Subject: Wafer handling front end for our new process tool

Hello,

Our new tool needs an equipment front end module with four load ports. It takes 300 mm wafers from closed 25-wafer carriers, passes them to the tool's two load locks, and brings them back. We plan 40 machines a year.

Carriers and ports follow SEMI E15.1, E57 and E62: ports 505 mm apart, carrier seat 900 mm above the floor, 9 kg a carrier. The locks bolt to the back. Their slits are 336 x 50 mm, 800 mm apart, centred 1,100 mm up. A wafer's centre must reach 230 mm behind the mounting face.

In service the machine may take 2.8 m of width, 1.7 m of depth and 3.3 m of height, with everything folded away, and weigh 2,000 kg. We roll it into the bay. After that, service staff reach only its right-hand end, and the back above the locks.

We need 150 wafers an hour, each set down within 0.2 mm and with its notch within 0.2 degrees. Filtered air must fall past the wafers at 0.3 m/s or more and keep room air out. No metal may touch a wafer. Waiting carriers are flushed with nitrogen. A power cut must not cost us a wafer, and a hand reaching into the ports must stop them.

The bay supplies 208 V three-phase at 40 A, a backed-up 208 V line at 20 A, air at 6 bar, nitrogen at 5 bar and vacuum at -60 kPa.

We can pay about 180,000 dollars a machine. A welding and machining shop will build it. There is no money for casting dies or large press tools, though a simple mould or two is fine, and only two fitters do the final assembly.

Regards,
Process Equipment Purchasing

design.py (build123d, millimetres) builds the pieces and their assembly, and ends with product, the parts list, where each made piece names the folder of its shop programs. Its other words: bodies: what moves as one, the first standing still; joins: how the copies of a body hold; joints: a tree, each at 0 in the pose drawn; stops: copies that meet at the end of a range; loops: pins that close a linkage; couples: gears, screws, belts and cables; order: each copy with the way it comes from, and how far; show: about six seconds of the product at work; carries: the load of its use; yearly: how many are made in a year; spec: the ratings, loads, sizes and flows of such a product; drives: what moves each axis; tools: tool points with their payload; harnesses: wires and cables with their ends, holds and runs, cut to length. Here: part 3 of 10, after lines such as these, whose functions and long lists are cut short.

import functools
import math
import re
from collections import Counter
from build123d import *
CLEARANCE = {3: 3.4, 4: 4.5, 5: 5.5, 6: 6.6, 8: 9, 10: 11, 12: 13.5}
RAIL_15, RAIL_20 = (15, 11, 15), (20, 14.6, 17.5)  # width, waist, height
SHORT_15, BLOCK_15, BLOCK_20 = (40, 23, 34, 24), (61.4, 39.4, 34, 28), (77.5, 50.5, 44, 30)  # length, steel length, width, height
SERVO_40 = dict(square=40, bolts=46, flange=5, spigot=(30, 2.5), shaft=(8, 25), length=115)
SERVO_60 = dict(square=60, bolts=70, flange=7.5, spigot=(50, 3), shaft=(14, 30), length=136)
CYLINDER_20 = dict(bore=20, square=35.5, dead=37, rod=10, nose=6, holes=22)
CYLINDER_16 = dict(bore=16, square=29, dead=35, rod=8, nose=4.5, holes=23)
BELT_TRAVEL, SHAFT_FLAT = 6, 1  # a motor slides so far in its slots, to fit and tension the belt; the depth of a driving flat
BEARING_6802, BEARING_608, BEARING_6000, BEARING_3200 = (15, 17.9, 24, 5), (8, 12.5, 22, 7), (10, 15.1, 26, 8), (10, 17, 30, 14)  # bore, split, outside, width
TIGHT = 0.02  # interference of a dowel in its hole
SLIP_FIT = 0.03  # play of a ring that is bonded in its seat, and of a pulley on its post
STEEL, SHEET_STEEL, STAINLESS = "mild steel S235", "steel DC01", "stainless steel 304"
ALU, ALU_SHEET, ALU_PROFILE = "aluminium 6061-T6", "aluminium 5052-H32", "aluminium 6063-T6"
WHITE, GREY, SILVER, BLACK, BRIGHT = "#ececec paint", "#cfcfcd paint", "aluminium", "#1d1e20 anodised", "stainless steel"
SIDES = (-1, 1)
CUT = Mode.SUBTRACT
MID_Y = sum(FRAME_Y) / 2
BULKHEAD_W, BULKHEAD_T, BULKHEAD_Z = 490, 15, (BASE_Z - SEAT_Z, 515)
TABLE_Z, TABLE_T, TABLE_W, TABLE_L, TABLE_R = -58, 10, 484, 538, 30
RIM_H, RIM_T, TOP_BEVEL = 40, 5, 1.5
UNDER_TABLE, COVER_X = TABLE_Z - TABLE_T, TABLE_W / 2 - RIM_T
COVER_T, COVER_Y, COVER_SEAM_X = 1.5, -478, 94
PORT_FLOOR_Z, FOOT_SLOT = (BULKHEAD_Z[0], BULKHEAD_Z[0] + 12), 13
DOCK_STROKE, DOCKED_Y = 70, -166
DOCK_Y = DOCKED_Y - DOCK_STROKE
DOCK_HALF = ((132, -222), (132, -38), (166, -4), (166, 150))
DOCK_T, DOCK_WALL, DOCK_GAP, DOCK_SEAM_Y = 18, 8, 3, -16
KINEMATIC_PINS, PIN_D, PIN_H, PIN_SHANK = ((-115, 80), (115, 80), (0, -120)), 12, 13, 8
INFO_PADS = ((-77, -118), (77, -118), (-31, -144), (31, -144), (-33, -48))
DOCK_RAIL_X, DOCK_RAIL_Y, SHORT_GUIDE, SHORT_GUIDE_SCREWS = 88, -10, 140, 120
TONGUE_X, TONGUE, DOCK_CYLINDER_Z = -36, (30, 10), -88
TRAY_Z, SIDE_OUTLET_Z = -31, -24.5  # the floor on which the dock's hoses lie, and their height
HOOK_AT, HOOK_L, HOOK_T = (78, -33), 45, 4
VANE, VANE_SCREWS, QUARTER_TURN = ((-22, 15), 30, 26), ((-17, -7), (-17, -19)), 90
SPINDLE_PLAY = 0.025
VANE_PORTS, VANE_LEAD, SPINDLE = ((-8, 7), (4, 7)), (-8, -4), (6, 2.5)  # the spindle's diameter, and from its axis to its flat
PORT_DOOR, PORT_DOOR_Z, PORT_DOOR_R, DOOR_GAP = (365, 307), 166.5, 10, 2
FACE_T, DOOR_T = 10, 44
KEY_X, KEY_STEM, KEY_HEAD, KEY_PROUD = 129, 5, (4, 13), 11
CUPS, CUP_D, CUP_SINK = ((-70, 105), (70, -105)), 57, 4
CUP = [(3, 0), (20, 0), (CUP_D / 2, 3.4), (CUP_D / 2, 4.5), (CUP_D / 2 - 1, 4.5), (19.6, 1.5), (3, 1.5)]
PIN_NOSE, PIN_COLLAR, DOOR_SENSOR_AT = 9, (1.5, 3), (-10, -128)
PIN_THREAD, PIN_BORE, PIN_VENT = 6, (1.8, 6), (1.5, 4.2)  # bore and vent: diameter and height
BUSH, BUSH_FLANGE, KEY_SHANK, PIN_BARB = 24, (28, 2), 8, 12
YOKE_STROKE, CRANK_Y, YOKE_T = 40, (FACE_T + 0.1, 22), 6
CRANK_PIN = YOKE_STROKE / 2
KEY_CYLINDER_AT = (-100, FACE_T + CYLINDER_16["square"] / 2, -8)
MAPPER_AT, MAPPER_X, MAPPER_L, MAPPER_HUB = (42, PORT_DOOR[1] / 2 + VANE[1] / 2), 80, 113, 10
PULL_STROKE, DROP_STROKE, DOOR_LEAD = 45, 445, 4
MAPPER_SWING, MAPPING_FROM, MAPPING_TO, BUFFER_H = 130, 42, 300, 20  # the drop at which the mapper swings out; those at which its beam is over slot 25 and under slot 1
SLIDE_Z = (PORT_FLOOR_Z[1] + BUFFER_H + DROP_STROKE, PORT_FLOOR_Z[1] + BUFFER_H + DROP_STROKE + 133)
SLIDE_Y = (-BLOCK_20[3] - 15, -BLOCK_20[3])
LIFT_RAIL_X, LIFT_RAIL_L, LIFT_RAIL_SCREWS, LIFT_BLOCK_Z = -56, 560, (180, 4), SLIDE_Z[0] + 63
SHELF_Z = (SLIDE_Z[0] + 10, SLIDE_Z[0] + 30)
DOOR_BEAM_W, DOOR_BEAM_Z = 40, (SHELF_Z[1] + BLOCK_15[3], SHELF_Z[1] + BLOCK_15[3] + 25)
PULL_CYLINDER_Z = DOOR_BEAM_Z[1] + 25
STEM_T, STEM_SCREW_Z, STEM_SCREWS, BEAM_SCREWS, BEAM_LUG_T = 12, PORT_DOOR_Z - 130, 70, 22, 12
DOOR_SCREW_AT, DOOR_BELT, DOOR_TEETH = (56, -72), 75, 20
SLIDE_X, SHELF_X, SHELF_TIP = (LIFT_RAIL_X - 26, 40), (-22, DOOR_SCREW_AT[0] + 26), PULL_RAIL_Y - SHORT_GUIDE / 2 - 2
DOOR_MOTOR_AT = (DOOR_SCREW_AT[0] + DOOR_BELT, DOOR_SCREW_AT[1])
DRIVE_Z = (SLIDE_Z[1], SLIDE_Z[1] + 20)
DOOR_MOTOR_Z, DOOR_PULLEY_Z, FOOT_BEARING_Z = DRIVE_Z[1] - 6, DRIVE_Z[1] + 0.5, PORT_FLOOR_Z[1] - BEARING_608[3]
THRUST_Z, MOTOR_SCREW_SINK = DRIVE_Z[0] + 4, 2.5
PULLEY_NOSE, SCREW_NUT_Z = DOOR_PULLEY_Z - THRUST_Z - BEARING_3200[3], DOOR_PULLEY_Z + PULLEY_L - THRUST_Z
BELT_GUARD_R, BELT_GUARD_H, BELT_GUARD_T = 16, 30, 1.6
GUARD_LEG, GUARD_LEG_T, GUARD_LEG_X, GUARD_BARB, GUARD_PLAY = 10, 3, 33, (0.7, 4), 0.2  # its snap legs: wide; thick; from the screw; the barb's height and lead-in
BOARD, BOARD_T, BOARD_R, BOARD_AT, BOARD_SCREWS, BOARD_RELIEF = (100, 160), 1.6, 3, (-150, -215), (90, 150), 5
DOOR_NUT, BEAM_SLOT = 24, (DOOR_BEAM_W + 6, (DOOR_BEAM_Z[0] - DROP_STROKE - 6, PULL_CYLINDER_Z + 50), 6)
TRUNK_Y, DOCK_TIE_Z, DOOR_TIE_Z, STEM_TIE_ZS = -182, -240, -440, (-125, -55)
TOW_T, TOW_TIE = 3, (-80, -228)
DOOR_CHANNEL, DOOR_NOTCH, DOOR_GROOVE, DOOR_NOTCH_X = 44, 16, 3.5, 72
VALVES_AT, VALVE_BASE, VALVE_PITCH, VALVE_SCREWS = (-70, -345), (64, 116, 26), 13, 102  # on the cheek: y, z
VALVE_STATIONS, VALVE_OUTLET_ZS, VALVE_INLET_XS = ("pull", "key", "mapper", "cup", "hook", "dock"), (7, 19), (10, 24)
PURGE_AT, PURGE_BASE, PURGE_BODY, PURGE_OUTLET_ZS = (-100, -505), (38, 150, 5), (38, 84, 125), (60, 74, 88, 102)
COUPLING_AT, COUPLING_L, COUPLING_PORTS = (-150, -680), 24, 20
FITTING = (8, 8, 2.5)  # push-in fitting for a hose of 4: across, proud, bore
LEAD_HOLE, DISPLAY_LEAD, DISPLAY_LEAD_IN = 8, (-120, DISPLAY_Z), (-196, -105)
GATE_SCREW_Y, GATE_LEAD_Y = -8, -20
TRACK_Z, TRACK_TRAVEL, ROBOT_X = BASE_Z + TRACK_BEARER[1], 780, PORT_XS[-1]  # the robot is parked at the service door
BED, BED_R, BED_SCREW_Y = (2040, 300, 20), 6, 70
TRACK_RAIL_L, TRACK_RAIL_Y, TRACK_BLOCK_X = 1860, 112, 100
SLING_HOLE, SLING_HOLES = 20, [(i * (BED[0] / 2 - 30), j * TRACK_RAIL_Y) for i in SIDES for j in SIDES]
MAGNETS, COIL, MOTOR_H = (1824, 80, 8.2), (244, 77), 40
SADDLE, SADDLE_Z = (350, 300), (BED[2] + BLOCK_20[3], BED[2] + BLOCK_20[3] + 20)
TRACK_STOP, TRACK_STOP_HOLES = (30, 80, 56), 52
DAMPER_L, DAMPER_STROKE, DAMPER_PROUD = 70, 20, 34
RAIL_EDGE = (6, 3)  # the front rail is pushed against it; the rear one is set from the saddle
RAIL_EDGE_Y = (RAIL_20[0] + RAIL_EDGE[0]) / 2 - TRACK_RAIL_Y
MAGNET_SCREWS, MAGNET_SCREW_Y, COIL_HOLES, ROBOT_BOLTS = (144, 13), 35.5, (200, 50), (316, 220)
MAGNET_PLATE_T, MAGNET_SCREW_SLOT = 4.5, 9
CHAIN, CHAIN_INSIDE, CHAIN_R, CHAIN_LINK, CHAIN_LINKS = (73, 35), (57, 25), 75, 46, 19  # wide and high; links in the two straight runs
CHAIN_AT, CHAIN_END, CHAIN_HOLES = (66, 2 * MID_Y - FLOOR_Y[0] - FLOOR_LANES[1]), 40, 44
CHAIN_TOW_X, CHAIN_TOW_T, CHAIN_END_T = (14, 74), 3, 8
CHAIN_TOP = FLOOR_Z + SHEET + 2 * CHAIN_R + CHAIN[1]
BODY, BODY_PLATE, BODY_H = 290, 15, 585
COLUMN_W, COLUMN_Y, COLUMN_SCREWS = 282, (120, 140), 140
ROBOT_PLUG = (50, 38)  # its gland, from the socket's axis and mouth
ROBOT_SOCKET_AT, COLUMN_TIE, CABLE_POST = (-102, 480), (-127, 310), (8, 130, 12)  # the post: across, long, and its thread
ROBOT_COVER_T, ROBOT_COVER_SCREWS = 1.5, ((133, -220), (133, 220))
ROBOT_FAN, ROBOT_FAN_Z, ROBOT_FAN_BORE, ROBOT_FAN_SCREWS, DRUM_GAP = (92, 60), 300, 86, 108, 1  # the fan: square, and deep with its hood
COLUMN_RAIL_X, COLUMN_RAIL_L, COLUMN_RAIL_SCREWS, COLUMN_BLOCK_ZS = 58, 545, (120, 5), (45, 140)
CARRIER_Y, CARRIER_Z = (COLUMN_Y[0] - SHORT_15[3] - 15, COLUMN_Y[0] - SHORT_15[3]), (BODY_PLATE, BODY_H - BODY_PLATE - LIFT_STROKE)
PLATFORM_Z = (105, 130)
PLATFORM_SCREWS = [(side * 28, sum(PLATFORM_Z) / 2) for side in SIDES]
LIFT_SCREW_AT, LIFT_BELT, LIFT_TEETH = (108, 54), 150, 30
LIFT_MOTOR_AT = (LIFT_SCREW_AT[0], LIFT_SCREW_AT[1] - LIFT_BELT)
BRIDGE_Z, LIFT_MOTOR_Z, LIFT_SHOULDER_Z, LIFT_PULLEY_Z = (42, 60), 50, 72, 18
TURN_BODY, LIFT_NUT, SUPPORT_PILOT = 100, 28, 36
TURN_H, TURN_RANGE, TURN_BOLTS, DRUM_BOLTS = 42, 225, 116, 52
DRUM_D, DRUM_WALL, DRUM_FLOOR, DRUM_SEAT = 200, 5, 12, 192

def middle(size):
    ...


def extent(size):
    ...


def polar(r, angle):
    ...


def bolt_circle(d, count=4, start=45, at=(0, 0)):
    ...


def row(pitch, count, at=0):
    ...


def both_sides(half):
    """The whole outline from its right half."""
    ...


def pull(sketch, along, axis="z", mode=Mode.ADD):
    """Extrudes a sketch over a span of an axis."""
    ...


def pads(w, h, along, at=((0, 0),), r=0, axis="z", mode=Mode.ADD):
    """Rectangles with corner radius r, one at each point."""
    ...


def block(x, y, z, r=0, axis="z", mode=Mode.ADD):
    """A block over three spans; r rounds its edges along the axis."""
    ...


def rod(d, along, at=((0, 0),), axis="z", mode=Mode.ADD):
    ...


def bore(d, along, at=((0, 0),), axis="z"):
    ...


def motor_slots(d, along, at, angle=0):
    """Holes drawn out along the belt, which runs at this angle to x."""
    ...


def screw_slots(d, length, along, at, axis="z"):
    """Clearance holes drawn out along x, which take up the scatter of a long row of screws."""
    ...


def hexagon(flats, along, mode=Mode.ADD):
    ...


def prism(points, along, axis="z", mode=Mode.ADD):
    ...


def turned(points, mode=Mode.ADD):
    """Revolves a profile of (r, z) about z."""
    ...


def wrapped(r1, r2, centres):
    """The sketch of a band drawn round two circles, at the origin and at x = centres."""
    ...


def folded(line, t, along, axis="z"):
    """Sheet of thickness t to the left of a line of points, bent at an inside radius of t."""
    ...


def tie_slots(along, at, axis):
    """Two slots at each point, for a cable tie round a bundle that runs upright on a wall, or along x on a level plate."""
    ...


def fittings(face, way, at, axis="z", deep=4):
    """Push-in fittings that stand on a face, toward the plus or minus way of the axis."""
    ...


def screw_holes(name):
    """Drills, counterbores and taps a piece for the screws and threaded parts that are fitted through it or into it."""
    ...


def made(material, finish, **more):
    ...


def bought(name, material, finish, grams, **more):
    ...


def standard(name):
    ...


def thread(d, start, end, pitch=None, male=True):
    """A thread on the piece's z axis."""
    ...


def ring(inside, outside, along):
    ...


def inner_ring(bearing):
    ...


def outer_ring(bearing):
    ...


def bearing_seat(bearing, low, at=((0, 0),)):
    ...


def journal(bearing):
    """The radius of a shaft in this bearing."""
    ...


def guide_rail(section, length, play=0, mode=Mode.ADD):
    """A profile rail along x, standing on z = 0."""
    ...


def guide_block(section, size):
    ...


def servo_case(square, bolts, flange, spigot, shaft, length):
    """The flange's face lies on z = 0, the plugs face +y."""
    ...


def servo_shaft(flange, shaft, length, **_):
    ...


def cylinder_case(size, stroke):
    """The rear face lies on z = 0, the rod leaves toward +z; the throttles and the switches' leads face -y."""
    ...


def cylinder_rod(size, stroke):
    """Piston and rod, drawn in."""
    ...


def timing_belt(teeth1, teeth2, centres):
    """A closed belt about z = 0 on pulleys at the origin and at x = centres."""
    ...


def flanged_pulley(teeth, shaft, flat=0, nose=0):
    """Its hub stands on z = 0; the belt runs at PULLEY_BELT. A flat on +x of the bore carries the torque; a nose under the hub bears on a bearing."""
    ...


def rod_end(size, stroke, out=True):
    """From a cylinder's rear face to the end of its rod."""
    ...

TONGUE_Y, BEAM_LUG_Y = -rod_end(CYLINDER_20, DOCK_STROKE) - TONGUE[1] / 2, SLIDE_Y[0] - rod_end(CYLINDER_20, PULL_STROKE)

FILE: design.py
@made(SHEET_STEEL, WHITE)
def make_port_front():
    # Spot-welded behind the two covers
    with BuildPart() as piece:
        block(2 * COVER_SEAM_X + 40, (COVER_Y + COVER_T, COVER_Y + 2 * COVER_T), (BULKHEAD_Z[0] + 3, UNDER_TABLE - 12))
    return piece.part


@bought("lit load and unload key, 24 V, self-adhesive", "PC", "black plastic", 10)
def make_port_key():
    with BuildPart() as piece:
        block(24, 46, (0, 5), r=4)
        pads(15, 16, (5, 6.5), [(0, y) for y in row(20, 2)], 3)
    return piece.part


def gate(length, side):
    """Its lens looks across the gap behind the dock, which must be clear before the dock may start."""
    block(22, (-length, 0), (0, -TABLE_Z - 2), r=2)
    bore(8, (-TABLE_Z - 8, -TABLE_Z), [(0, y) for y in row(24, length // 24, -length / 2)])
    bore(6, (-side * 11, -side * 10), [(GATE_SCREW_Y, -TABLE_Z - 14)], "x")
    rod(LEAD_HOLE - 0.3, (-TABLE_T, 0), [(0, GATE_LEAD_Y)])  # the lead's sleeve aims it


@bought("through-beam obstacle sensor, receiver with amplifier, 24 V", "aluminium", SILVER, 160)
def make_gate_receiver():
    with BuildPart() as piece:
        gate(82, 1)
        screw_holes("Gate receiver")
    return piece.part


@bought("through-beam obstacle sensor, sender, 24 V", "aluminium", SILVER, 60)
def make_gate_sender():
    with BuildPart() as piece:
        gate(28, -1)
        screw_holes("Gate sender")
    return piece.part


@made("FR4", "green")
def make_port_board():
    # Runs the port's valves, sensors and door motor
    with BuildPart() as piece:
        block(*BOARD, (0, BOARD_T), r=BOARD_R)
        screw_holes("Port board")
    return piece.part


@bought("valve block with RS-485 node: two 5/3 valves with exhausted centre, three detented double-coil 5/2 valves, one latching vacuum valve with switch, silenced, 24 V 0.4 W each", "aluminium", "grey plastic", 620)
def make_valve_block():
    # Without power, dock and pull are vented and stand still; keys, hook, mapper and cups keep their state.
    # Outlets toward -x, air and vacuum inlets toward -y, its lead toward +y
    with BuildPart() as piece:
        w, length, high = VALVE_BASE
        stations = row(VALVE_PITCH, len(VALVE_STATIONS))
        block(w, length, (0, high), r=3)
        pads(w, 10, (high, 52), [(0, y) for y in stations])
        fittings(-w / 2, -1, [(y, z) for y in stations for z in VALVE_OUTLET_ZS], "x")
        fittings(-length / 2, -1, [(x, high / 2) for x in VALVE_INLET_XS], "y")
        rod(10, (length / 2, length / 2 + 12), [(-20, high / 2)], "y")  # silencer
        screw_holes("Valve block")
    return piece.part


@bought("nitrogen flow controller 50 l/min with shut-off valve, 3 nm filter and humidity sensor in its return, 24 V", "stainless steel 316", BRIGHT, 1100)
def make_purge_controller():
    # Two outlets, two returns and the lead toward +y; inlet and vent toward -y
    with BuildPart() as piece:
        w, length, high = PURGE_BODY
        block(*PURGE_BASE[:2], (0, PURGE_BASE[2]), r=3)
        block(w, length, (PURGE_BASE[2], high), r=2)
        fittings(length / 2, 1, [(0, z) for z in PURGE_OUTLET_ZS], "y")
        fittings(-length / 2, -1, [(0, PURGE_OUTLET_ZS[0]), (0, PURGE_OUTLET_ZS[-1])], "y")
        screw_holes("Purge controller")
    return piece.part


COUPLING_WAYS = [polar(COUPLING_PORTS / 2, angle) for angle in (60, 135, 210, 315)]  # three hoses and the cable


@bought("bulkhead multi-coupling, three push-in ways and a socket M17 with eight contacts of 14 A, M36 x 1.5", "brass", "nickel", 140, threads=thread(36, 0, -COUPLING_L, 1.5))
def make_port_coupling():
    # Where the machine's air, vacuum, nitrogen and cable reach the port
    with BuildPart() as piece:
        *ways, socket = COUPLING_WAYS
        rod(36, (-COUPLING_L, 0))
        hexagon(41, (0, 8))
        fittings(8, 1, ways, deep=COUPLING_L + 8)
        fittings(-COUPLING_L, -1, ways)
        rod(17, (8, 18), [socket])
    return piece.part


# ---- Dock, about the wafers' axis
def dock_outline(grow):
    (x0, y0), (_, y1), (x2, y2), (_, y3) = DOCK_HALF
    slant = grow * math.tan(math.radians(22.5))
    return both_sides([(x0 + grow, y0 - grow, 14 + grow), (x0 + grow, y1 - slant, 8 - grow), (x2 + grow, y2 - slant, 14 + grow), (x2 + grow, y3 + grow, 18 + grow)])


@made(ALU, BLACK)
def make_dock_base():
    # Its skirt hides the guides
    with BuildPart() as piece:
        low, guides = TABLE_Z + DOCK_GAP, TABLE_Z + SHORT_15[3]
        prism(dock_outline(2), (low, -DOCK_T))
        prism(both_sides([(102, -176, 10), (102, -44, 10), (62, -44, 10), (62, 16, 10), (124, 16, 10), (124, 84, 10), (143, 114, 8), (143, 140, 10)]), (TRAY_Z, 0), mode=CUT)  # tray for hoses and leads
        pads(TONGUE[0], 14, (TRAY_Z, -DOCK_T), [(TONGUE_X, TONGUE_Y - DOCK_Y)], 4)
        prism(dock_outline(2 - DOCK_WALL), (low, guides), mode=CUT)
        block((-12, 70), (HOOK_AT[0] - 28, HOOK_AT[0] + HOOK_L + 6), (guides, 0), 7, mode=CUT)  # room for the hook
        pads(34, 64, (guides, 0), [(TONGUE_X - TONGUE[0] / 2 - 17, TONGUE_Y - DOCK_Y)], 7, mode=CUT)  # the bundle leaves beside the tongue
        screw_holes("Dock base")
    return piece.part


@made(ALU, BLACK)
def make_dock_plate():
    with BuildPart() as piece:
        prism(dock_outline(0), (-DOCK_T, 0))
        chamfer(piece.edges().group_by(Axis.Z)[-1], TOP_BEVEL)
        block(2 * DOCK_HALF[0][0] + 24, (DOCK_SEAM_Y - 1.5, DOCK_SEAM_Y + 1.5), (-1, 0), 1.4, mode=CUT)
        block(3, (DOCK_SEAM_Y, 16), (-1, 0), mode=CUT)
        with BuildSketch() as window:
            with Locations((0, 36)):
                RectangleRounded(42, 42, 13)
                RectangleRounded(36, 36, 10, mode=CUT)
        extrude(window.sketch, amount=-1, mode=CUT)
        block(5, (HOOK_AT[0] - 20, HOOK_AT[0] + HOOK_L + 6), (-DOCK_T, 0), 2.4, mode=CUT)
        pads(22, 20, (-DOCK_T, 0), [(x, DOCK_HALF[3][1]) for x in row(108, 3)], 4, mode=CUT)
        pads(14, 14, (-3, 0), INFO_PADS, 3.5, mode=CUT)
        bore(PIN_SHANK, (-DOCK_T, 0), KINEMATIC_PINS)
        screw_holes("Dock plate")
    return piece.part


@made("stainless steel 316", BRIGHT)
def make_kinematic_pin():
    # SEMI E57
    with BuildPart() as piece:
        r = PIN_SHANK / 2 + TIGHT
        turned([(0, -14), (r - 0.4, -14), (r, -13), (r, 0), (PIN_D / 2, 0), (PIN_D / 2, PIN_H, 5.9), (0, PIN_H)])
    return piece.part


@bought("purge nozzle with FKM seat, M10 x 1, side socket for 4 tube", "stainless steel 316", BRIGHT, 22, threads=thread(10, 0, -DOCK_T, 1))
def make_purge_nozzle():
    with BuildPart() as piece:
        turned([(0, TRAY_Z + 2), (4, TRAY_Z + 2), (4, -DOCK_T), (5, -DOCK_T), (5, 0), (10, 0), (10, 2), (7, 3.5), (4, 3.5), (2, 2), (2, SIDE_OUTLET_Z - 2), (0, SIDE_OUTLET_Z - 2)])
        bore(FITTING[2], (0, 5), [(0, SIDE_OUTLET_Z)], "x")
    return piece.part


@bought("plunger switch M8 x 1, sealed contact, 24 V", "acetal (POM)", "black plastic", 8, threads=thread(8, 0, -DOCK_T, 1))
def make_seat_plunger():
    # Its leads leave the tail sideways
    with BuildPart() as piece:
        turned([(0, SIDE_OUTLET_Z - 2), (3, SIDE_OUTLET_Z - 2), (3, -DOCK_T), (4, -DOCK_T), (4, 0), (7.5, 0), (7.5, 1.5), (3.5, 1.5), (3.5, 5, 2), (0, 5)])
    return piece.part


@bought("reflex light switch M8 x 1, flush, 24 V", STAINLESS, "black plastic", 8, threads=thread(8, 0, -18, 1))
def make_door_sensor():
    # Sees that the carrier's door is on the port's
    with BuildPart() as piece:
        turned([(0, -18), (4, -18), (4, 0), (5.5, 0), (5, 0.4), (0, 0.4)])
    return piece.part


@made(ALU, BLACK)
def make_dock_tongue():
    with BuildPart() as piece:
        block(TONGUE[0], (-TONGUE[1], 0), (-12, TABLE_Z + SHORT_15[3] - DOCK_CYLINDER_Z))
        screw_holes("Dock tongue")
    return piece.part


@made(STAINLESS, BRIGHT)
def make_carrier_hook():
    # Swings up over the carrier's retaining ledge
    with BuildPart() as piece:
        prism([(-9, -8, 6), (10, -8, 6), (18, -4, 6), (HOOK_L, -4, 3), (HOOK_L, 14, 2), (HOOK_L - 4, 14), (HOOK_L - 6, 10), (HOOK_L - 6, 4, 2), (18, 4, 6), (10, 8, 6), (-9, 8, 6)], HOOK_T, "x")
        vane_spindle(HOOK_T, "x", CUT)
    return piece.part


def vane_spindle(along, axis="z", mode=Mode.ADD):
    """Round with a flat, which carries the torque. As a hole it is a slip fit for retaining compound."""
    with BuildSketch() as outline:
        play = SPINDLE_PLAY * (mode == CUT)
        Circle(SPINDLE[0] / 2 + play)
        with Locations((SPINDLE[1] + play + 1, 0)):
            Rectangle(2, SPINDLE[0], mode=CUT)
    pull(outline.sketch, along, axis, mode)


VANE_ACTUATOR = "vane rotary air actuator size 15, 90 degrees, 0.38 N m at 6 bar, two switches"


@bought(VANE_ACTUATOR, "aluminium", SILVER, 70)
def make_vane_case():
    with BuildPart() as piece:
        block(VANE[0], VANE[1], (-VANE[2], 0), r=2)
        fittings(-VANE[2], -1, VANE_PORTS, deep=7)
        bore(6.1, (-22, 0))
        bore(18.2, (-20.05, -5.95))
        screw_holes("Vane case")
    return piece.part


@bought(VANE_ACTUATOR, STAINLESS, BRIGHT, 15)
def make_vane_shaft():
    with BuildPart() as piece:
        rod(6, (-22, 1))
        rod(18, (-20, -6))
        vane_spindle((1, 13))
    return piece.part


DOCK_CYLINDER, PULL_CYLINDER, KEY_CYLINDER = (f"compact air cylinder {size['bore']} x {stroke}, cushioned, two reed switches"
                                              for size, stroke in ((CYLINDER_20, DOCK_STROKE), (CYLINDER_20, PULL_STROKE), (CYLINDER_16, YOKE_STROKE)))


@bought(DOCK_CYLINDER, "aluminium", SILVER, 235)
def make_dock_cylinder():
    with BuildPart() as piece:
        cylinder_case(CYLINDER_20, DOCK_STROKE)
        screw_holes("Dock cylinder")
    return piece.part


@bought(DOCK_CYLINDER, STAINLESS, BRIGHT, 60)
def make_dock_rod():
    with BuildPart() as piece:
        cylinder_rod(CYLINDER_20, DOCK_STROKE)
        screw_holes("Dock rod")
    return piece.part


@bought(PULL_CYLINDER, "aluminium", SILVER, 170)
def make_pull_cylinder():
    with BuildPart() as piece:
        cylinder_case(CYLINDER_20, PULL_STROKE)
        screw_holes("Pull cylinder")
    return piece.part


@bought(PULL_CYLINDER, STAINLESS, BRIGHT, 42)
def make_pull_rod():
    with BuildPart() as piece:
        cylinder_rod(CYLINDER_20, PULL_STROKE)
        screw_holes("Pull rod")
    return piece.part


@bought(KEY_CYLINDER, "aluminium", SILVER, 125)
def make_key_cylinder():
    with BuildPart() as piece:
        cylinder_case(CYLINDER_16, YOKE_STROKE)
        screw_holes("Key cylinder")
    return piece.part


@bought(KEY_CYLINDER, STAINLESS, BRIGHT, 26)
def make_key_rod():
    with BuildPart() as piece:
        cylinder_rod(CYLINDER_16, YOKE_STROKE)
        screw_holes("Key rod")
    return piece.part


DOCK_GUIDE, PULL_GUIDE, DOOR_GUIDE = (f"profile rail and carriage {size}" for size in ("15, short, 140 long, 5.4 kN", "15, standard, 140 long, 11.4 kN", "20, standard, 560 long, 17.8 kN"))


@bought(DOCK_GUIDE, "bearing steel", "ground steel", 200)
def make_dock_rail():
    with BuildPart() as piece:
        guide_rail(RAIL_15, SHORT_GUIDE)
        screw_holes("Dock rail")
    return piece.part


@bought(DOCK_GUIDE, "bearing steel", "ground steel", 90)
def make_dock_carriage():
    with BuildPart() as piece:
        guide_block(RAIL_15, SHORT_15)
        screw_holes("Dock carriage")
    return piece.part


@bought(PULL_GUIDE, "bearing steel", "ground steel", 200)
def make_pull_rail():
    with BuildPart() as piece:
        guide_rail(RAIL_15, SHORT_GUIDE)
        screw_holes("Pull rail")
    return piece.part


@bought(PULL_GUIDE, "bearing steel", "ground steel", 180)
def make_pull_carriage():
    with BuildPart() as piece:
        guide_block(RAIL_15, BLOCK_15)
        screw_holes("Pull carriage")
    return piece.part


@bought(DOOR_GUIDE, "bearing steel", "ground steel", 1240)
def make_door_rail():
    with BuildPart() as piece:
        guide_rail(RAIL_20, LIFT_RAIL_L)
        screw_holes("Door rail")
    return piece.part


@bought(DOOR_GUIDE, "bearing steel", "ground steel", 300)
def make_door_carriage():
    with BuildPart() as piece:
        guide_block(RAIL_20, BLOCK_20)
        screw_holes("Door carriage")
    return piece.part

# ---- Door drive, about the port's datum


@made(ALU, SILVER)
def make_door_slide():
    # An upright on the carriage, and a shelf for the nut and the pull's rail
    with BuildPart() as piece:
        block(SLIDE_X, SLIDE_Y, SLIDE_Z)
        block(DOOR_BEAM_W + 8, SLIDE_Y, (DOOR_BEAM_Z[0] - 4, DOOR_BEAM_Z[1] + 4), 5.5, "y", CUT)
        block(DOOR_BEAM_W + 8, SLIDE_Y, (PULL_CYLINDER_Z + 12, SLIDE_Z[1] + 10), 5.5, "y", CUT)  # passes the door's hoses
        (left, right), knee = SHELF_X, DOOR_SCREW_AT[1] - 26
        prism([(left, SLIDE_Y[0]), (left, SHELF_TIP, 4), (-left, SHELF_TIP, 4), (-left, knee, 12), (right, knee, 8), (right, SLIDE_Y[1]), (SLIDE_X[1], SLIDE_Y[1])], SHELF_Z)
        fillet(piece.edges().filter_by(Axis.Z).sort_by_distance((left, SLIDE_Y[0], middle(SHELF_Z)))[0], 9)
        fillet(piece.edges().filter_by(Axis.Y).sort_by_distance((SLIDE_X[1], middle(SLIDE_Y), SHELF_Z[1]))[0], 5.5)
        bore(DOOR_NUT, SHELF_Z, [DOOR_SCREW_AT])
        screw_holes("Door slide")
    return piece.part


@made(ALU, SILVER)
def make_door_beam():
    # Its lug carries the cylinder that draws the door in
    with BuildPart() as piece:
        (low, high), front, top = DOOR_BEAM_Z, BEAM_LUG_Y - BEAM_LUG_T, PULL_CYLINDER_Z + 17
        prism([(front, low), (DOOR_T, low), (DOOR_T, high), (BEAM_LUG_Y, high, 6.5), (BEAM_LUG_Y, top), (front, top)], DOOR_BEAM_W, "x")
        screw_holes("Door beam")
    return piece.part


@made(STAINLESS, BRIGHT)
def make_hose_tow():
    # Leads the moving end of the door's loop
    with BuildPart() as piece:
        y, (x, z), half = (BEAM_LUG_Y - BEAM_LUG_T - TOW_T, BEAM_LUG_Y - BEAM_LUG_T), TOW_TIE, DOOR_BEAM_W / 2
        prism([(half, z - 14, 4), (half, PULL_CYLINDER_Z + 19, 4), (0, PULL_CYLINDER_Z + 19, 10), (-half, z + 14, 10), (x - 16, z + 14, 4), (x - 16, z - 14, 4)], y, "y")
        tie_slots(y, [TOW_TIE], "y")
        screw_holes("Hose tow")
    return piece.part


@made(ALU, SILVER)
def make_door_stem():
    with BuildPart() as piece:
        prism(both_sides([(DOOR_BEAM_W / 2 + 5, DOOR_BEAM_Z[0], 4), (50, STEM_SCREW_Z - 40, 20), (50, STEM_SCREW_Z + 40, 10)]), (DOOR_T, DOOR_T + STEM_T), "y")
        tie_slots((DOOR_T, DOOR_T + STEM_T), [(0, z) for z in STEM_TIE_ZS], "y")
        screw_holes("Door stem")
    return piece.part


DOOR_MOTOR_SCREWS = bolt_circle(SERVO_40["bolts"], 2, at=DOOR_MOTOR_AT)


@made(ALU, SILVER)
def make_door_drive_bracket():
    with BuildPart() as piece:
        x, y = DOOR_MOTOR_AT
        block((26, x + 30), (y - 30, 0), DRIVE_Z)
        bore(BEARING_3200[2] + SLIP_FIT, (THRUST_Z, DRIVE_Z[1]), [DOOR_SCREW_AT])  # the door's weight hangs on this seat's shoulder
        bore(24, DRIVE_Z, [DOOR_SCREW_AT])
        pads(48, 48, (DRIVE_Z[0], DOOR_MOTOR_Z), [DOOR_MOTOR_AT], 5.5, mode=CUT)
        motor_slots(SERVO_40["spigot"][0] + 0.2, DRIVE_Z, [DOOR_MOTOR_AT])
        motor_slots(CLEARANCE[4], DRIVE_Z, DOOR_MOTOR_SCREWS)
        motor_slots(8.5, (DRIVE_Z[1] - MOTOR_SCREW_SINK, DRIVE_Z[1]), DOOR_MOTOR_SCREWS)
        pads(GUARD_LEG + 11.5, 2 * (BELT_GUARD_R + GUARD_PLAY), DRIVE_Z, [(DOOR_SCREW_AT[0] + GUARD_LEG_X, y)], 5.5, mode=CUT)  # for the belt guard's legs
        screw_holes("Door drive bracket")
    return piece.part


@made("PETG", "dark grey plastic")
def make_belt_guard():
    # A hood over the belt and both pulleys, about the screw's axis. Its legs snap under the bracket, and are pinched together to free it
    with BuildPart() as piece:
        r, inner, catch = BELT_GUARD_R, BELT_GUARD_R - BELT_GUARD_T, -extent(DRIVE_Z) - GUARD_PLAY
        pull(wrapped(r, r, DOOR_BELT), (0, BELT_GUARD_H))
        chamfer(piece.edges().group_by(Axis.Z)[-1], BELT_GUARD_T / 2)
        pull(wrapped(inner, inner, DOOR_BELT), (0, BELT_GUARD_H - BELT_GUARD_T), mode=CUT)
        barb, tip, back, roof = r + GUARD_BARB[0], catch - GUARD_BARB[1], r - GUARD_LEG_T, BELT_GUARD_H - BELT_GUARD_T
        leg = [(back, roof), (back, tip), (r - 0.5, tip), (barb, catch - 1), (barb, catch), (r, catch), (r, roof)]  # it runs up the wall as a rib
        for side in SIDES:
            prism([(side * y, z) for y, z in leg], tuple(row(GUARD_LEG, 2, GUARD_LEG_X)), "x")
    return piece.part


DOOR_BALL_SCREW, DOOR_MOTOR = "ball screw and nut 12 x 4, thread 598 long, 8.8 kN", "servo motor 40 flange with drive and absolute encoder, 24 V, 0.1 kW, 3000 rpm, brake, shaft with flat, tapped flange"


@bought(DOOR_BALL_SCREW, "bearing steel", "bright steel", 540, threads=thread(6, SCREW_NUT_Z - 2, SCREW_NUT_Z + 8.5))
def make_door_ball_screw():
    # Its upper shoulder is z = 0. A nut clamps the pulley and the thrust bearing against it
    with BuildPart() as piece:
        foot, step, neck, tip = PORT_FLOOR_Z[1] - THRUST_Z, BEARING_3200[3] - 0.5, SCREW_NUT_Z - 2, SCREW_NUT_Z + 8.5
        lower, upper = journal(BEARING_608), journal(BEARING_3200)
        turned([(0, foot - 10), (lower, foot - 10), (lower, foot), (6, foot), (6, 0), (upper, 0), (upper, step), (4, step), (4, neck), (3, neck), (3, tip), (0, tip)])
        block((4 - SHAFT_FLAT, 5), 8, (step, neck), mode=CUT)
    return piece.part


@bought("self-locking flange nut M6", STAINLESS, BRIGHT, 4, threads=thread(6, 0, 7, male=False))
def make_lock_nut():
    with BuildPart() as piece:
        rod(14, (0, 1.2))
        hexagon(10, (0, 7))
        bore(6, (0, 7))
    return piece.part


@bought(DOOR_BALL_SCREW, "bearing steel", "grey steel", 137)
def make_door_ball_nut():
    with BuildPart() as piece:
        rod(DOOR_NUT, (0, 30))
        block(42, 30, (-10, 0), r=12)
        bore(12.1, (-10, 30))
        screw_holes("Door ball nut")
    return piece.part


@bought(DOOR_MOTOR, "aluminium and steel", "black paint", 690)
def make_door_motor_case():
    with BuildPart() as piece:
        servo_case(**SERVO_40)
        screw_holes("Door motor case")
    return piece.part


@bought(DOOR_MOTOR, "steel C45", "steel", 46)
def make_door_motor_shaft():
    with BuildPart() as piece:
        servo_shaft(**SERVO_40)
    return piece.part


@bought("timing pulley HTD 3M, 20 teeth, 9 mm belt, short hub, D bore 8", "aluminium 6061", SILVER, 11)
def make_door_pulley():
    with BuildPart() as piece:
        flanged_pulley(DOOR_TEETH, 8, SHAFT_FLAT)
        screw_holes("Door pulley")
    return piece.part


@bought("timing pulley HTD 3M, 20 teeth, 9 mm belt, stepped hub, D bore 8", "aluminium 6061", SILVER, 12)
def make_door_screw_pulley():
    with BuildPart() as piece:
        flanged_pulley(DOOR_TEETH, 8, SHAFT_FLAT, PULLEY_NOSE)
    return piece.part


@bought("timing belt round-tooth 3 mm, 9 wide, endless, 210 long", "rubber", "black rubber", 4)
def make_door_belt():
    with BuildPart() as piece:
        timing_belt(DOOR_TEETH, DOOR_TEETH, DOOR_BELT)
    return piece.part


@bought("double-row angular contact ball bearing 3200", "bearing steel", "steel", 16)
def make_thrust_inner_ring():
    with BuildPart() as piece:
        inner_ring(BEARING_3200)
    return piece.part


@bought("double-row angular contact ball bearing 3200", "bearing steel", "steel", 34)
def make_thrust_outer_ring():
    with BuildPart() as piece:
        outer_ring(BEARING_3200)
    return piece.part


@standard("BEARING 608")
def make_foot_inner_ring():
    with BuildPart() as piece:
        inner_ring(BEARING_608)
    return piece.part


@standard("BEARING 608")
def make_foot_outer_ring():
    with BuildPart() as piece:
        outer_ring(BEARING_608)
    return piece.part


@bought("rubber buffer 20 x 20, stud M6 x 10", "rubber", "black rubber", 14, threads=thread(6, 0, -10))
def make_buffer():
    with BuildPart() as piece:
        rod(20, (0, BUFFER_H))
        rod(6, (-10, 0))
    return piece.part


# ---- Port door, about the middle of its face


@made(ALU, SILVER)
def make_door_face():
    with BuildPart() as piece:
        block(PORT_DOOR[0], (0, FACE_T), PORT_DOOR[1], PORT_DOOR_R, "y")
        bore(BUSH, (0, FACE_T), [(side * KEY_X, 0) for side in SIDES], "y")
        bore(BUSH_FLANGE[0] + 1, (FACE_T - BUSH_FLANGE[1], FACE_T), [(side * KEY_X, 0) for side in SIDES], "y")
        bore(CUP_D + 2, (0, CUP_SINK), CUPS, "y")
        screw_holes("Door face")
    return piece.part


@made(ALU, SILVER)
def make_door_case():
    with BuildPart() as piece:
        (w, h), boss, room = (PORT_DOOR[0] / 2 - 7, PORT_DOOR[1] / 2 - 14), STEM_SCREW_Z - PORT_DOOR_Z + 12, (FACE_T, DOOR_T - 4)
        block(PORT_DOOR[0], (FACE_T, DOOR_T), PORT_DOOR[1], PORT_DOOR_R, "y")
        prism(both_sides([(48, boss, 8), (48, -h, 8), (w, -h, 8), (w, h, 8)]), room, "y", CUT)
        block(DOOR_CHANNEL, room, (-PORT_DOOR[1] / 2, boss), mode=CUT)  # hoses and leads come up the stem
        pads(DOOR_NOTCH, 40, room, [(-DOOR_NOTCH_X, h)], axis="y", mode=CUT)  # and go on to the mapper
        pads(DOOR_GROOVE, 40, (FACE_T, FACE_T + DOOR_GROOVE), [(DOOR_NOTCH_X, h)], axis="y", mode=CUT)  # clamps the leads of its heads to the face
        rod(14, (CRANK_Y[1] + YOKE_T + 0.2, room[1]), [(side * 76, 25) for side in SIDES], "y")  # keep the yoke on its cranks
        screw_holes("Door case")
    return piece.part


@made("silicone", "#4a4a4a rubber")
def make_suction_cup():
    with BuildPart() as piece:
        turned(CUP)
    return piece.part


@made(STAINLESS, "dark grey steel", threads=thread(PIN_THREAD, 0, -PIN_THREAD))
def make_registration_pin():
    # SEMI E62; it holds the cup, and its bore leads the vacuum from the hose on its tail
    with BuildPart() as piece:
        tip, r, way, (low, high) = CUP_SINK + KEY_PROUD, PIN_THREAD / 2, PIN_BORE[0] / 2, PIN_COLLAR
        tail = [(way, -PIN_BARB), (1.7, -PIN_BARB), (1.7, -PIN_THREAD), (r - 0.7, -PIN_THREAD), (r, 0.7 - PIN_THREAD), (r, 0), (r - 0.7, 0), (r - 0.7, low)]
        turned([*tail, (7, low), (7, high), (PIN_NOSE / 2, high), (PIN_NOSE / 2, tip, 3), (0, tip), (0, PIN_BORE[1]), (way, PIN_BORE[1] - 0.6 * way)])
        bore(PIN_VENT[0], PIN_NOSE + 1, [(0, PIN_VENT[1])], "x")
    return piece.part


@made("acetal (POM)", "black plastic")
def make_key_bush():
    # Its flange takes the pull on the key
    with BuildPart() as piece:
        r, flange, step = BUSH / 2 + 2 * TIGHT, BUSH_FLANGE[0] / 2, FACE_T - BUSH_FLANGE[1]
        turned([(6.2, 0), (r - 0.4, 0), (r, 0.8), (r, step), (flange, step), (flange, FACE_T), (KEY_SHANK / 2 + 0.08, FACE_T), (KEY_SHANK / 2 + 0.08, 2), (6.2, 2)])
    return piece.part


@made(STAINLESS, BRIGHT)
def make_latch_key():
    # SEMI E62; z runs into the door
    with BuildPart() as piece:
        r = KEY_SHANK / 2 + TIGHT
        turned([(0, -KEY_PROUD), (KEY_STEM / 2, -KEY_PROUD), (KEY_STEM / 2, 0), (6, 0), (6, 2), (r, 2), (r, CRANK_Y[1] - 1), (r - 0.4, CRANK_Y[1]), (0, CRANK_Y[1])])
        block(*KEY_HEAD, (-KEY_PROUD, 4 - KEY_PROUD), r=1)
    return piece.part


@made(STAINLESS, BRIGHT)
def make_key_crank():
    with BuildPart() as piece:
        pull(wrapped(10, 6, CRANK_PIN * math.sqrt(2)).rotate(Axis.Z, 135), CRANK_Y, "y")
        rod(5.95, (CRANK_Y[1], CRANK_Y[1] + YOKE_T + 1), [(-CRANK_PIN, CRANK_PIN)], "y")
        bore(KEY_SHANK, CRANK_Y, axis="y")
    return piece.part


@made(ALU, "hard anodised aluminium")
def make_key_yoke():
    # A scotch yoke that turns both keys
    with BuildPart() as piece:
        y, (x, axis_y, z) = (CRANK_Y[1] + 0.05, CRANK_Y[1] + YOKE_T), KEY_CYLINDER_AT
        lug = x + rod_end(CYLINDER_16, YOKE_STROKE, out=False)
        left, right = row(2 * KEY_X + 24, 2, -CRANK_PIN)
        prism([(left, 11, 4), (lug, 11, 3), (lug, z - 7), (lug + 8, z - 7), (lug + 8, 11, 3), (right, 11, 4), (right, 38, 4), (left, 38, 4)], y, "y")
        block((lug, lug + 8), (axis_y - 6, axis_y + 6), (z - 7, 38))
        pads(6, 16, y, [(side * KEY_X - CRANK_PIN, CRANK_PIN + 4.1) for side in SIDES], 2.9, "y", CUT)
        screw_holes("Key yoke")
    return piece.part


@made(ALU, BLACK)
def make_mapper_fork():
    # Its beam crosses the wafers' edges
    with BuildPart() as piece:
        x = MAPPER_X
        prism(both_sides([(MAPPER_HUB / 2, -8), (MAPPER_HUB / 2, 30, 5.5), (x + 5, 30, 10), (x + 5, MAPPER_L + 6), (x - 3, MAPPER_L + 6), (x - 3, 38, 5.5)]), 12, "y")
        vane_spindle(MAPPER_HUB, "x", CUT)
        screw_holes("Mapper fork")
    return piece.part


@bought("through-beam head M4, sender or receiver, 24 V", STAINLESS, BRIGHT, 3, threads=thread(4, 0, -8))
def make_mapper_head():
    with BuildPart() as piece:
        rod(4, (-8, 0))
        hexagon(7, (0, 4))
    return piece.part


# ---- Track
TRACK_GUIDE, LINEAR_MOTOR = "profile rail and carriage 20, standard, 1860 long, 17.8 kN", "linear motor 420 N, peak 900 N, coil 244 x 77 with encoder, track 1824"


@made(ALU, SILVER)
def make_track_bed():
    with BuildPart() as piece:
        block(BED[0], BED[1], (0, BED[2]), r=BED_R)
        pads(TRACK_RAIL_L, RAIL_EDGE[0], (BED[2], BED[2] + RAIL_EDGE[1]), [(0, RAIL_EDGE_Y)])
        bore(SLING_HOLE, (0, BED[2]), SLING_HOLES)
        screw_holes("Track bed")
    return piece.part


@bought(TRACK_GUIDE, "bearing steel", "ground steel", 4110)
def make_track_rail():
    with BuildPart() as piece:
        guide_rail(RAIL_20, TRACK_RAIL_L)
        screw_holes("Track rail")
    return piece.part


@bought(TRACK_GUIDE, "bearing steel", "ground steel", 300)
def make_track_carriage():
    with BuildPart() as piece:
        guide_block(RAIL_20, BLOCK_20)
        screw_holes("Track carriage")
    return piece.part


def magnet_screws(slotted):
    return [(x, side * MAGNET_SCREW_Y) for x in row(*MAGNET_SCREWS) for side in SIDES if (x != 0) == slotted]


@bought(LINEAR_MOTOR, "steel", "nickel", 7420)
def make_magnet_track():
    # Ordered with two round holes in the middle, which place it, and slots for the other screws
    with BuildPart() as piece:
        block(MAGNETS[0], MAGNETS[1], (0, MAGNET_PLATE_T))
        block(MAGNETS[0], MAGNETS[1] - 20, (MAGNET_PLATE_T, MAGNETS[2]))
        screw_slots(5, MAGNET_SCREW_SLOT, (0, MAGNET_PLATE_T), magnet_screws(slotted=True))
        screw_holes("Magnet track")
    return piece.part


@bought(LINEAR_MOTOR, "steel and copper", "black plastic", 2600)
def make_motor_coil():
    with BuildPart() as piece:
        block(*COIL, (MAGNETS[2] + 0.5, MOTOR_H), r=3)
        screw_holes("Motor coil")
    return piece.part


@made(ALU, SILVER)
def make_saddle():
    with BuildPart() as piece:
        block(*SADDLE, SADDLE_Z, r=8)
        block(COIL[0] + 12, COIL[1] + 8, (SADDLE_Z[0], BED[2] + MOTOR_H), 7, mode=CUT)
        screw_holes("Saddle")
    return piece.part


@made(ALU, SILVER)
def make_track_stop():
    with BuildPart() as piece:
        block((0, TRACK_STOP[0]), TRACK_STOP[1], (0, TRACK_STOP[2]), r=3)
        screw_holes("Track stop")
    return piece.part


@bought("hydraulic shock absorber M20 x 1.5, stroke 20, 40 J a stroke, with lock nut and soft cap", "steel", "blackened steel", 190, threads=thread(20, 0, -DAMPER_L, 1.5))
def make_shock_absorber():
    # Drawn at rest; it takes the 25 J of the robot at full speed
    with BuildPart() as piece:
        rod(20, (-DAMPER_L, 0))
        hexagon(24, (0, 6))
        rod(6, (6, 6 + DAMPER_STROKE))
        rod(17, (6 + DAMPER_STROKE, DAMPER_PROUD))
    return piece.part


DRAG_CHAIN = "clean-room drag chain 25 x 57 inside, R 75, travel 1560, with end brackets"


@bought(DRAG_CHAIN, "PA6-GF30", "black plastic", 1100)
def make_track_chain():
    # About its fixed end; the moving end lies beside the saddle
    with BuildPart() as piece:
        bend, z = (CHAIN_LINKS * CHAIN_LINK + ROBOT_X) / 2, CHAIN_R + CHAIN[1] / 2
        for (w, h), mode in ((CHAIN, Mode.ADD), (CHAIN_INSIDE, CUT)):
            out, within, fixed, moving = CHAIN_R + h / 2, CHAIN_R - h / 2, -CHAIN_END, ROBOT_X - CHAIN_END
            outer, inner = ([(bend + r, z + side * r, r - 0.5) for side in SIDES] for r in (out, within))
            prism([(fixed, z - out), *outer, (moving, z + out), (moving, z + within), *inner[::-1], (fixed, z - within)], w, "y", mode)
        for start, run in ((0, (-1, z)), (ROBOT_X, (z, 2 * z + 1))):  # windows between the cross bars
            pads(CHAIN_LINK / 2, CHAIN_INSIDE[0] - 2, run, [(start + CHAIN_LINK * (k + 0.5), 0) for k in range(int((bend - start) / CHAIN_LINK))], mode=CUT)
        block((-CHAIN_END, 0), CHAIN_INSIDE[0], (CHAIN[1] / 2, CHAIN[1]), mode=CUT)
        screw_holes("Track chain")
    return piece.part


@bought(DRAG_CHAIN, "aluminium", "black paint", 180)
def make_chain_end():
    # The moving end's bracket, about the top of the last link, which is pinned between its cheeks. The cables are tied to it
    with BuildPart() as piece:
        x = (-16, CHAIN_TOW_X[1])
        block(x, CHAIN[0] + 6, (-30, CHAIN_END_T))
        block(x, CHAIN[0] + 0.2, (-30, 0.1), mode=CUT)
        tie_slots((0, CHAIN_END_T), [(0, 0)], "z")
        screw_holes("Chain end")
    return piece.part


@made(STAINLESS, BRIGHT)
def make_chain_tow():
    # Leads the chain's moving end from the saddle
    with BuildPart() as piece:
        y, top = SADDLE[1] / 2 + CHAIN_TOW_T, CHAIN_TOP + CHAIN_END_T - TRACK_Z
        folded([(y, SADDLE_Z[0]), (y, top), (CHAIN_AT[1] - MID_Y + CHAIN[0] / 2, top)], CHAIN_TOW_T, CHAIN_TOW_X, "x")
        screw_holes("Chain tow")
    return piece.part


# ---- Robot body, about its axis
COLUMN_GUIDE, LIFT_BALL_SCREW = "profile rail and carriage 15, short, 545 long, 5.4 kN", "ball screw and nut 16 x 10, thread 498 long, 10.8 kN"
LIFT_MOTOR, SCREW_SUPPORT = "clean-room AC servo motor 60 flange, 0.4 kW, 3000 rpm, brake, shaft with flat, tapped flange", "fixed bearing unit for a ball screw, bore 12, square flange 44, pilot 36"
TURN_ACTUATOR = "hollow-shaft servo actuator size 20 with strain wave reducer 50 to 1, 25 N m, 0.2 kW"
ARM_ACTUATOR = "hollow-shaft servo actuator size 14 with strain wave reducer 50 to 1, 5.4 N m, 0.05 kW"


@made(ALU, SILVER)
def make_robot_base():
    with BuildPart() as piece:
        block(SADDLE[0] - 10, BODY, (0, BODY_PLATE), r=8)
        screw_holes("Robot base")
    return piece.part


@made(ALU, SILVER)
def make_robot_column():
    with BuildPart() as piece:
        block(COLUMN_W, COLUMN_Y, (BODY_PLATE, BODY_H - BODY_PLATE))
        bore(16, COLUMN_Y, PLATFORM_SCREWS, "y")  # for the platform's screws and their key
        bore(ROBOT_FAN_BORE, COLUMN_Y, [(0, ROBOT_FAN_Z)], "y")
        tie_slots(COLUMN_Y, [COLUMN_TIE], "y")
        pads(22, 14, (COLUMN_Y[0] + 5, COLUMN_Y[1]), [COLUMN_TIE], 5.5, "y", CUT)
        screw_holes("Robot column")
    return piece.part


@bought("bulkhead hybrid socket M36 x 1.5, 40 contacts 250 V 5 A and one way for vacuum, potted", "brass", "nickel", 150, threads=thread(36, 0, -COUPLING_L, 1.5))
def make_robot_socket():
    with BuildPart() as piece:
        rod(36, (-COUPLING_L, 20))
        hexagon(41, (0, 8))
        bore(30, (8, 20))
    return piece.part


@bought("angled hybrid plug with coupling ring M30 x 1.5, 40 contacts 250 V 5 A and one way for vacuum", "zinc", "nickel", 190, threads=thread(30, 0, -10, 1.5))
def make_robot_plug():
    with BuildPart() as piece:
        reach, z = ROBOT_PLUG
        turned([(0, -10), (15, -10), (15, 0), (20, 0), (20, 20), (17, 20), (17, z + 18, 6), (0, z + 18)])
        rod(28, (0, reach), [(0, z)], "x")
    return piece.part


@bought("exhaust fan 92 x 92 with stall signal, in a hood with guard, 24 V 5 W, 130 m3/h", "PBT-GF30", "black plastic", 190)
def make_robot_fan():
    # Draws more than the sinking drum displaces, so that air always enters at the drum's gap, and blows it at the slotted floor
    with BuildPart() as piece:
        w, deep = ROBOT_FAN
        block(w, ROBOT_FAN_SCREWS + 14, (0, 3), r=5)
        block(w, w, (0, deep), r=5)
        bore(ROBOT_FAN_BORE, (0, 25))
        block(w - 4, w - 4, (25, deep - 2), r=3, mode=CUT)
        rod(36, (3, 25))
        block(w, 6, (22, 25))
        pads(6, deep - 31, (-w / 2, 2 - w / 2), [(x, (23 + deep) / 2) for x in row(8, 10)], axis="y", mode=CUT)
        screw_holes("Robot fan")
    return piece.part


@made(ALU, SILVER)
def make_robot_top():
    with BuildPart() as piece:
        through = (BODY_H - BODY_PLATE, BODY_H)
        block(BODY, BODY, through, r=6)
        bore(DRUM_D + 2 * DRUM_GAP, through)
        bearing_seat(BEARING_6000, through[0], [LIFT_SCREW_AT])
        bore(22, (through[0], through[1] - 3), [LIFT_SCREW_AT])
        screw_holes("Robot top")
    return piece.part


@made(STAINLESS, BRIGHT)
def make_robot_cover():
    # Half of a sleeve that closes on the column
    with BuildPart() as piece:
        x, y = BODY / 2, COLUMN_Y[1] + ROBOT_COVER_T
        folded([(0, -x), (x, -x), (x, y), (x - 19, y)], ROBOT_COVER_T, BODY_H - 2 * BODY_PLATE - 1)
        screw_holes("Robot cover")
    return piece.part


@bought(COLUMN_GUIDE, "bearing steel", "ground steel", 790)
def make_column_rail():
    with BuildPart() as piece:
        guide_rail(RAIL_15, COLUMN_RAIL_L)
        screw_holes("Column rail")
    return piece.part


@bought(COLUMN_GUIDE, "bearing steel", "ground steel", 90)
def make_column_carriage():
    with BuildPart() as piece:
        guide_block(RAIL_15, SHORT_15)
        screw_holes("Column carriage")
    return piece.part


@made(ALU, SILVER)
def make_lift_carrier():
    with BuildPart() as piece:
        block(2 * COLUMN_RAIL_X + 40, CARRIER_Y, CARRIER_Z)
        screw_holes("Lift carrier")
    return piece.part


@made(ALU, SILVER)
def make_lift_platform():
    with BuildPart() as piece:
        x, y = LIFT_SCREW_AT
        prism([(-72, CARRIER_Y[0]), (-72, -72, 30), (72, -72, 30), (72, y - 44, 10), (x + 27, y - 26, 10), (x + 27, CARRIER_Y[0])], PLATFORM_Z)
        bore(TURN_BODY, PLATFORM_Z)
        bore(LIFT_NUT, PLATFORM_Z, [LIFT_SCREW_AT])
        screw_holes("Lift platform")
    return piece.part


LIFT_MOTOR_SCREWS = bolt_circle(SERVO_60["bolts"], at=LIFT_MOTOR_AT)


@made(ALU, SILVER)
def make_lift_bridge():
    # Carries the screw's bearing and the motor over their belt
    with BuildPart() as piece:
        x, ends = (LIFT_SCREW_AT[0] - 29, LIFT_SCREW_AT[0] + 31), (LIFT_MOTOR_AT[1] - 45, LIFT_SCREW_AT[1] + 50)
        block(x, ends, (BODY_PLATE, BRIDGE_Z[1]))
        block(x, (ends[0] + 12, ends[1] - 22), (BODY_PLATE, BRIDGE_Z[0]), mode=CUT)
        block(x, (ends[0], LIFT_MOTOR_AT[1] + 34), (LIFT_MOTOR_Z, BRIDGE_Z[1]), mode=CUT)
        bore(SUPPORT_PILOT, BRIDGE_Z, [LIFT_SCREW_AT])
        motor_slots(SERVO_60["spigot"][0] + 0.2, BRIDGE_Z, [LIFT_MOTOR_AT], 90)
        motor_slots(CLEARANCE[5], BRIDGE_Z, LIFT_MOTOR_SCREWS, 90)
        screw_holes("Lift bridge")
    return piece.part


@bought(SCREW_SUPPORT, "steel", "blackened steel", 130)
def make_support_case():
    with BuildPart() as piece:
        block(44, 44, (0, 10), r=6)
        rod(SUPPORT_PILOT, (-17, 0))
        bore(19.1, (-17, 10))
        bore(24.2, (-12.05, 4.05))
        screw_holes("Support case")
    return piece.part


@bought(SCREW_SUPPORT, "bearing steel", "steel", 25)
def make_support_sleeve():
    # Inner rings, spacers and lock nut
    with BuildPart() as piece:
        rod(19, (-24, LIFT_SHOULDER_Z - BRIDGE_Z[1]))
        rod(24, (-12, 4))
        bore(12, (-24, 12))
    return piece.part


@bought(LIFT_BALL_SCREW, "bearing steel", "bright steel", 770)
def make_lift_ball_screw():
    # Its lower shoulder is z = 0
    with BuildPart() as piece:
        top = BODY_H - BODY_PLATE - LIFT_SHOULDER_Z
        turned([(0, -51), (5, -51), (5, -36), (6, -36), (6, 0), (8, 0), (8, top - 2), (7, top - 2), (7, top), (journal(BEARING_6000), top), (journal(BEARING_6000), top + 10), (0, top + 10)])
        block(10, (-6, SHAFT_FLAT - 5), (-51, -36), mode=CUT)
    return piece.part


@bought(LIFT_BALL_SCREW, "bearing steel", "grey steel", 241)
def make_lift_ball_nut():
    with BuildPart() as piece:
        rod(LIFT_NUT, (-47, 0))
        block(48, 40, (0, 10), r=12)
        bore(16.1, (-47, 10))
        screw_holes("Lift ball nut")
    return piece.part


@standard("BEARING 6000")
def make_top_inner_ring():
    with BuildPart() as piece:
        inner_ring(BEARING_6000)
    return piece.part


@standard("BEARING 6000")
def make_top_outer_ring():
    with BuildPart() as piece:
        outer_ring(BEARING_6000)
    return piece.part


@bought(LIFT_MOTOR, "aluminium and steel", "black paint", 1357)
def make_lift_motor_case():
    with BuildPart() as piece:
        servo_case(**SERVO_60)
        screw_holes("Lift motor case")
    return piece.part


@bought(LIFT_MOTOR, "steel C45", "steel", 203)
def make_lift_motor_shaft():
    with BuildPart() as piece:
        servo_shaft(**SERVO_60)
    return piece.part


@bought("timing pulley HTD 3M, 30 teeth, 9 mm belt, short hub, D bore 10", "aluminium 6061", SILVER, 23)
def make_lift_screw_pulley():
    with BuildPart() as piece:
        flanged_pulley(LIFT_TEETH, 10, SHAFT_FLAT)
        screw_holes("Lift screw pulley")
    return piece.part


@bought("timing pulley HTD 3M, 30 teeth, 9 mm belt, short hub, D bore 14", "aluminium 6061", SILVER, 20)
def make_lift_motor_pulley():
    with BuildPart() as piece:
        flanged_pulley(LIFT_TEETH, SERVO_60["shaft"][0], SHAFT_FLAT)
        screw_holes("Lift motor pulley")
    return piece.part


@bought("timing belt round-tooth 3 mm, 9 wide, endless, 390 long", "rubber", "black rubber", 8)
def make_lift_belt():
    with BuildPart() as piece:
        timing_belt(LIFT_TEETH, LIFT_TEETH, LIFT_BELT)
    return piece.part


@bought(TURN_ACTUATOR, "aluminium and steel", "black paint", 2500)
def make_turn_actuator_case():
    with BuildPart() as piece:
        r = TURN_BODY / 2
        turned([(15, -46), (r, -46), (r, 0), (64, 0), (64, 10), (r, 10), (r, TURN_H - 4), (35.05, TURN_H - 4), (35.05, 30.05), (40.05, 30.05), (40.05, 19.95), (15, 19.95)])
        screw_holes("Turn actuator case")
    return piece.part


@bought(TURN_ACTUATOR, "bearing steel", "bright steel", 500)
def make_turn_actuator_output():
    with BuildPart() as piece:
        turned([(10.5, -46), (13, -46), (13, 20), (40, 20), (40, 30), (35, 30), (35, TURN_H), (10.5, TURN_H)])
        screw_holes("Turn actuator output")
    return piece.part


@made(ALU, SILVER)
def make_drum_floor():
    with BuildPart() as piece:
        ring(21, DRUM_D, (0, DRUM_FLOOR))
        screw_holes("Drum floor")
    return piece.part
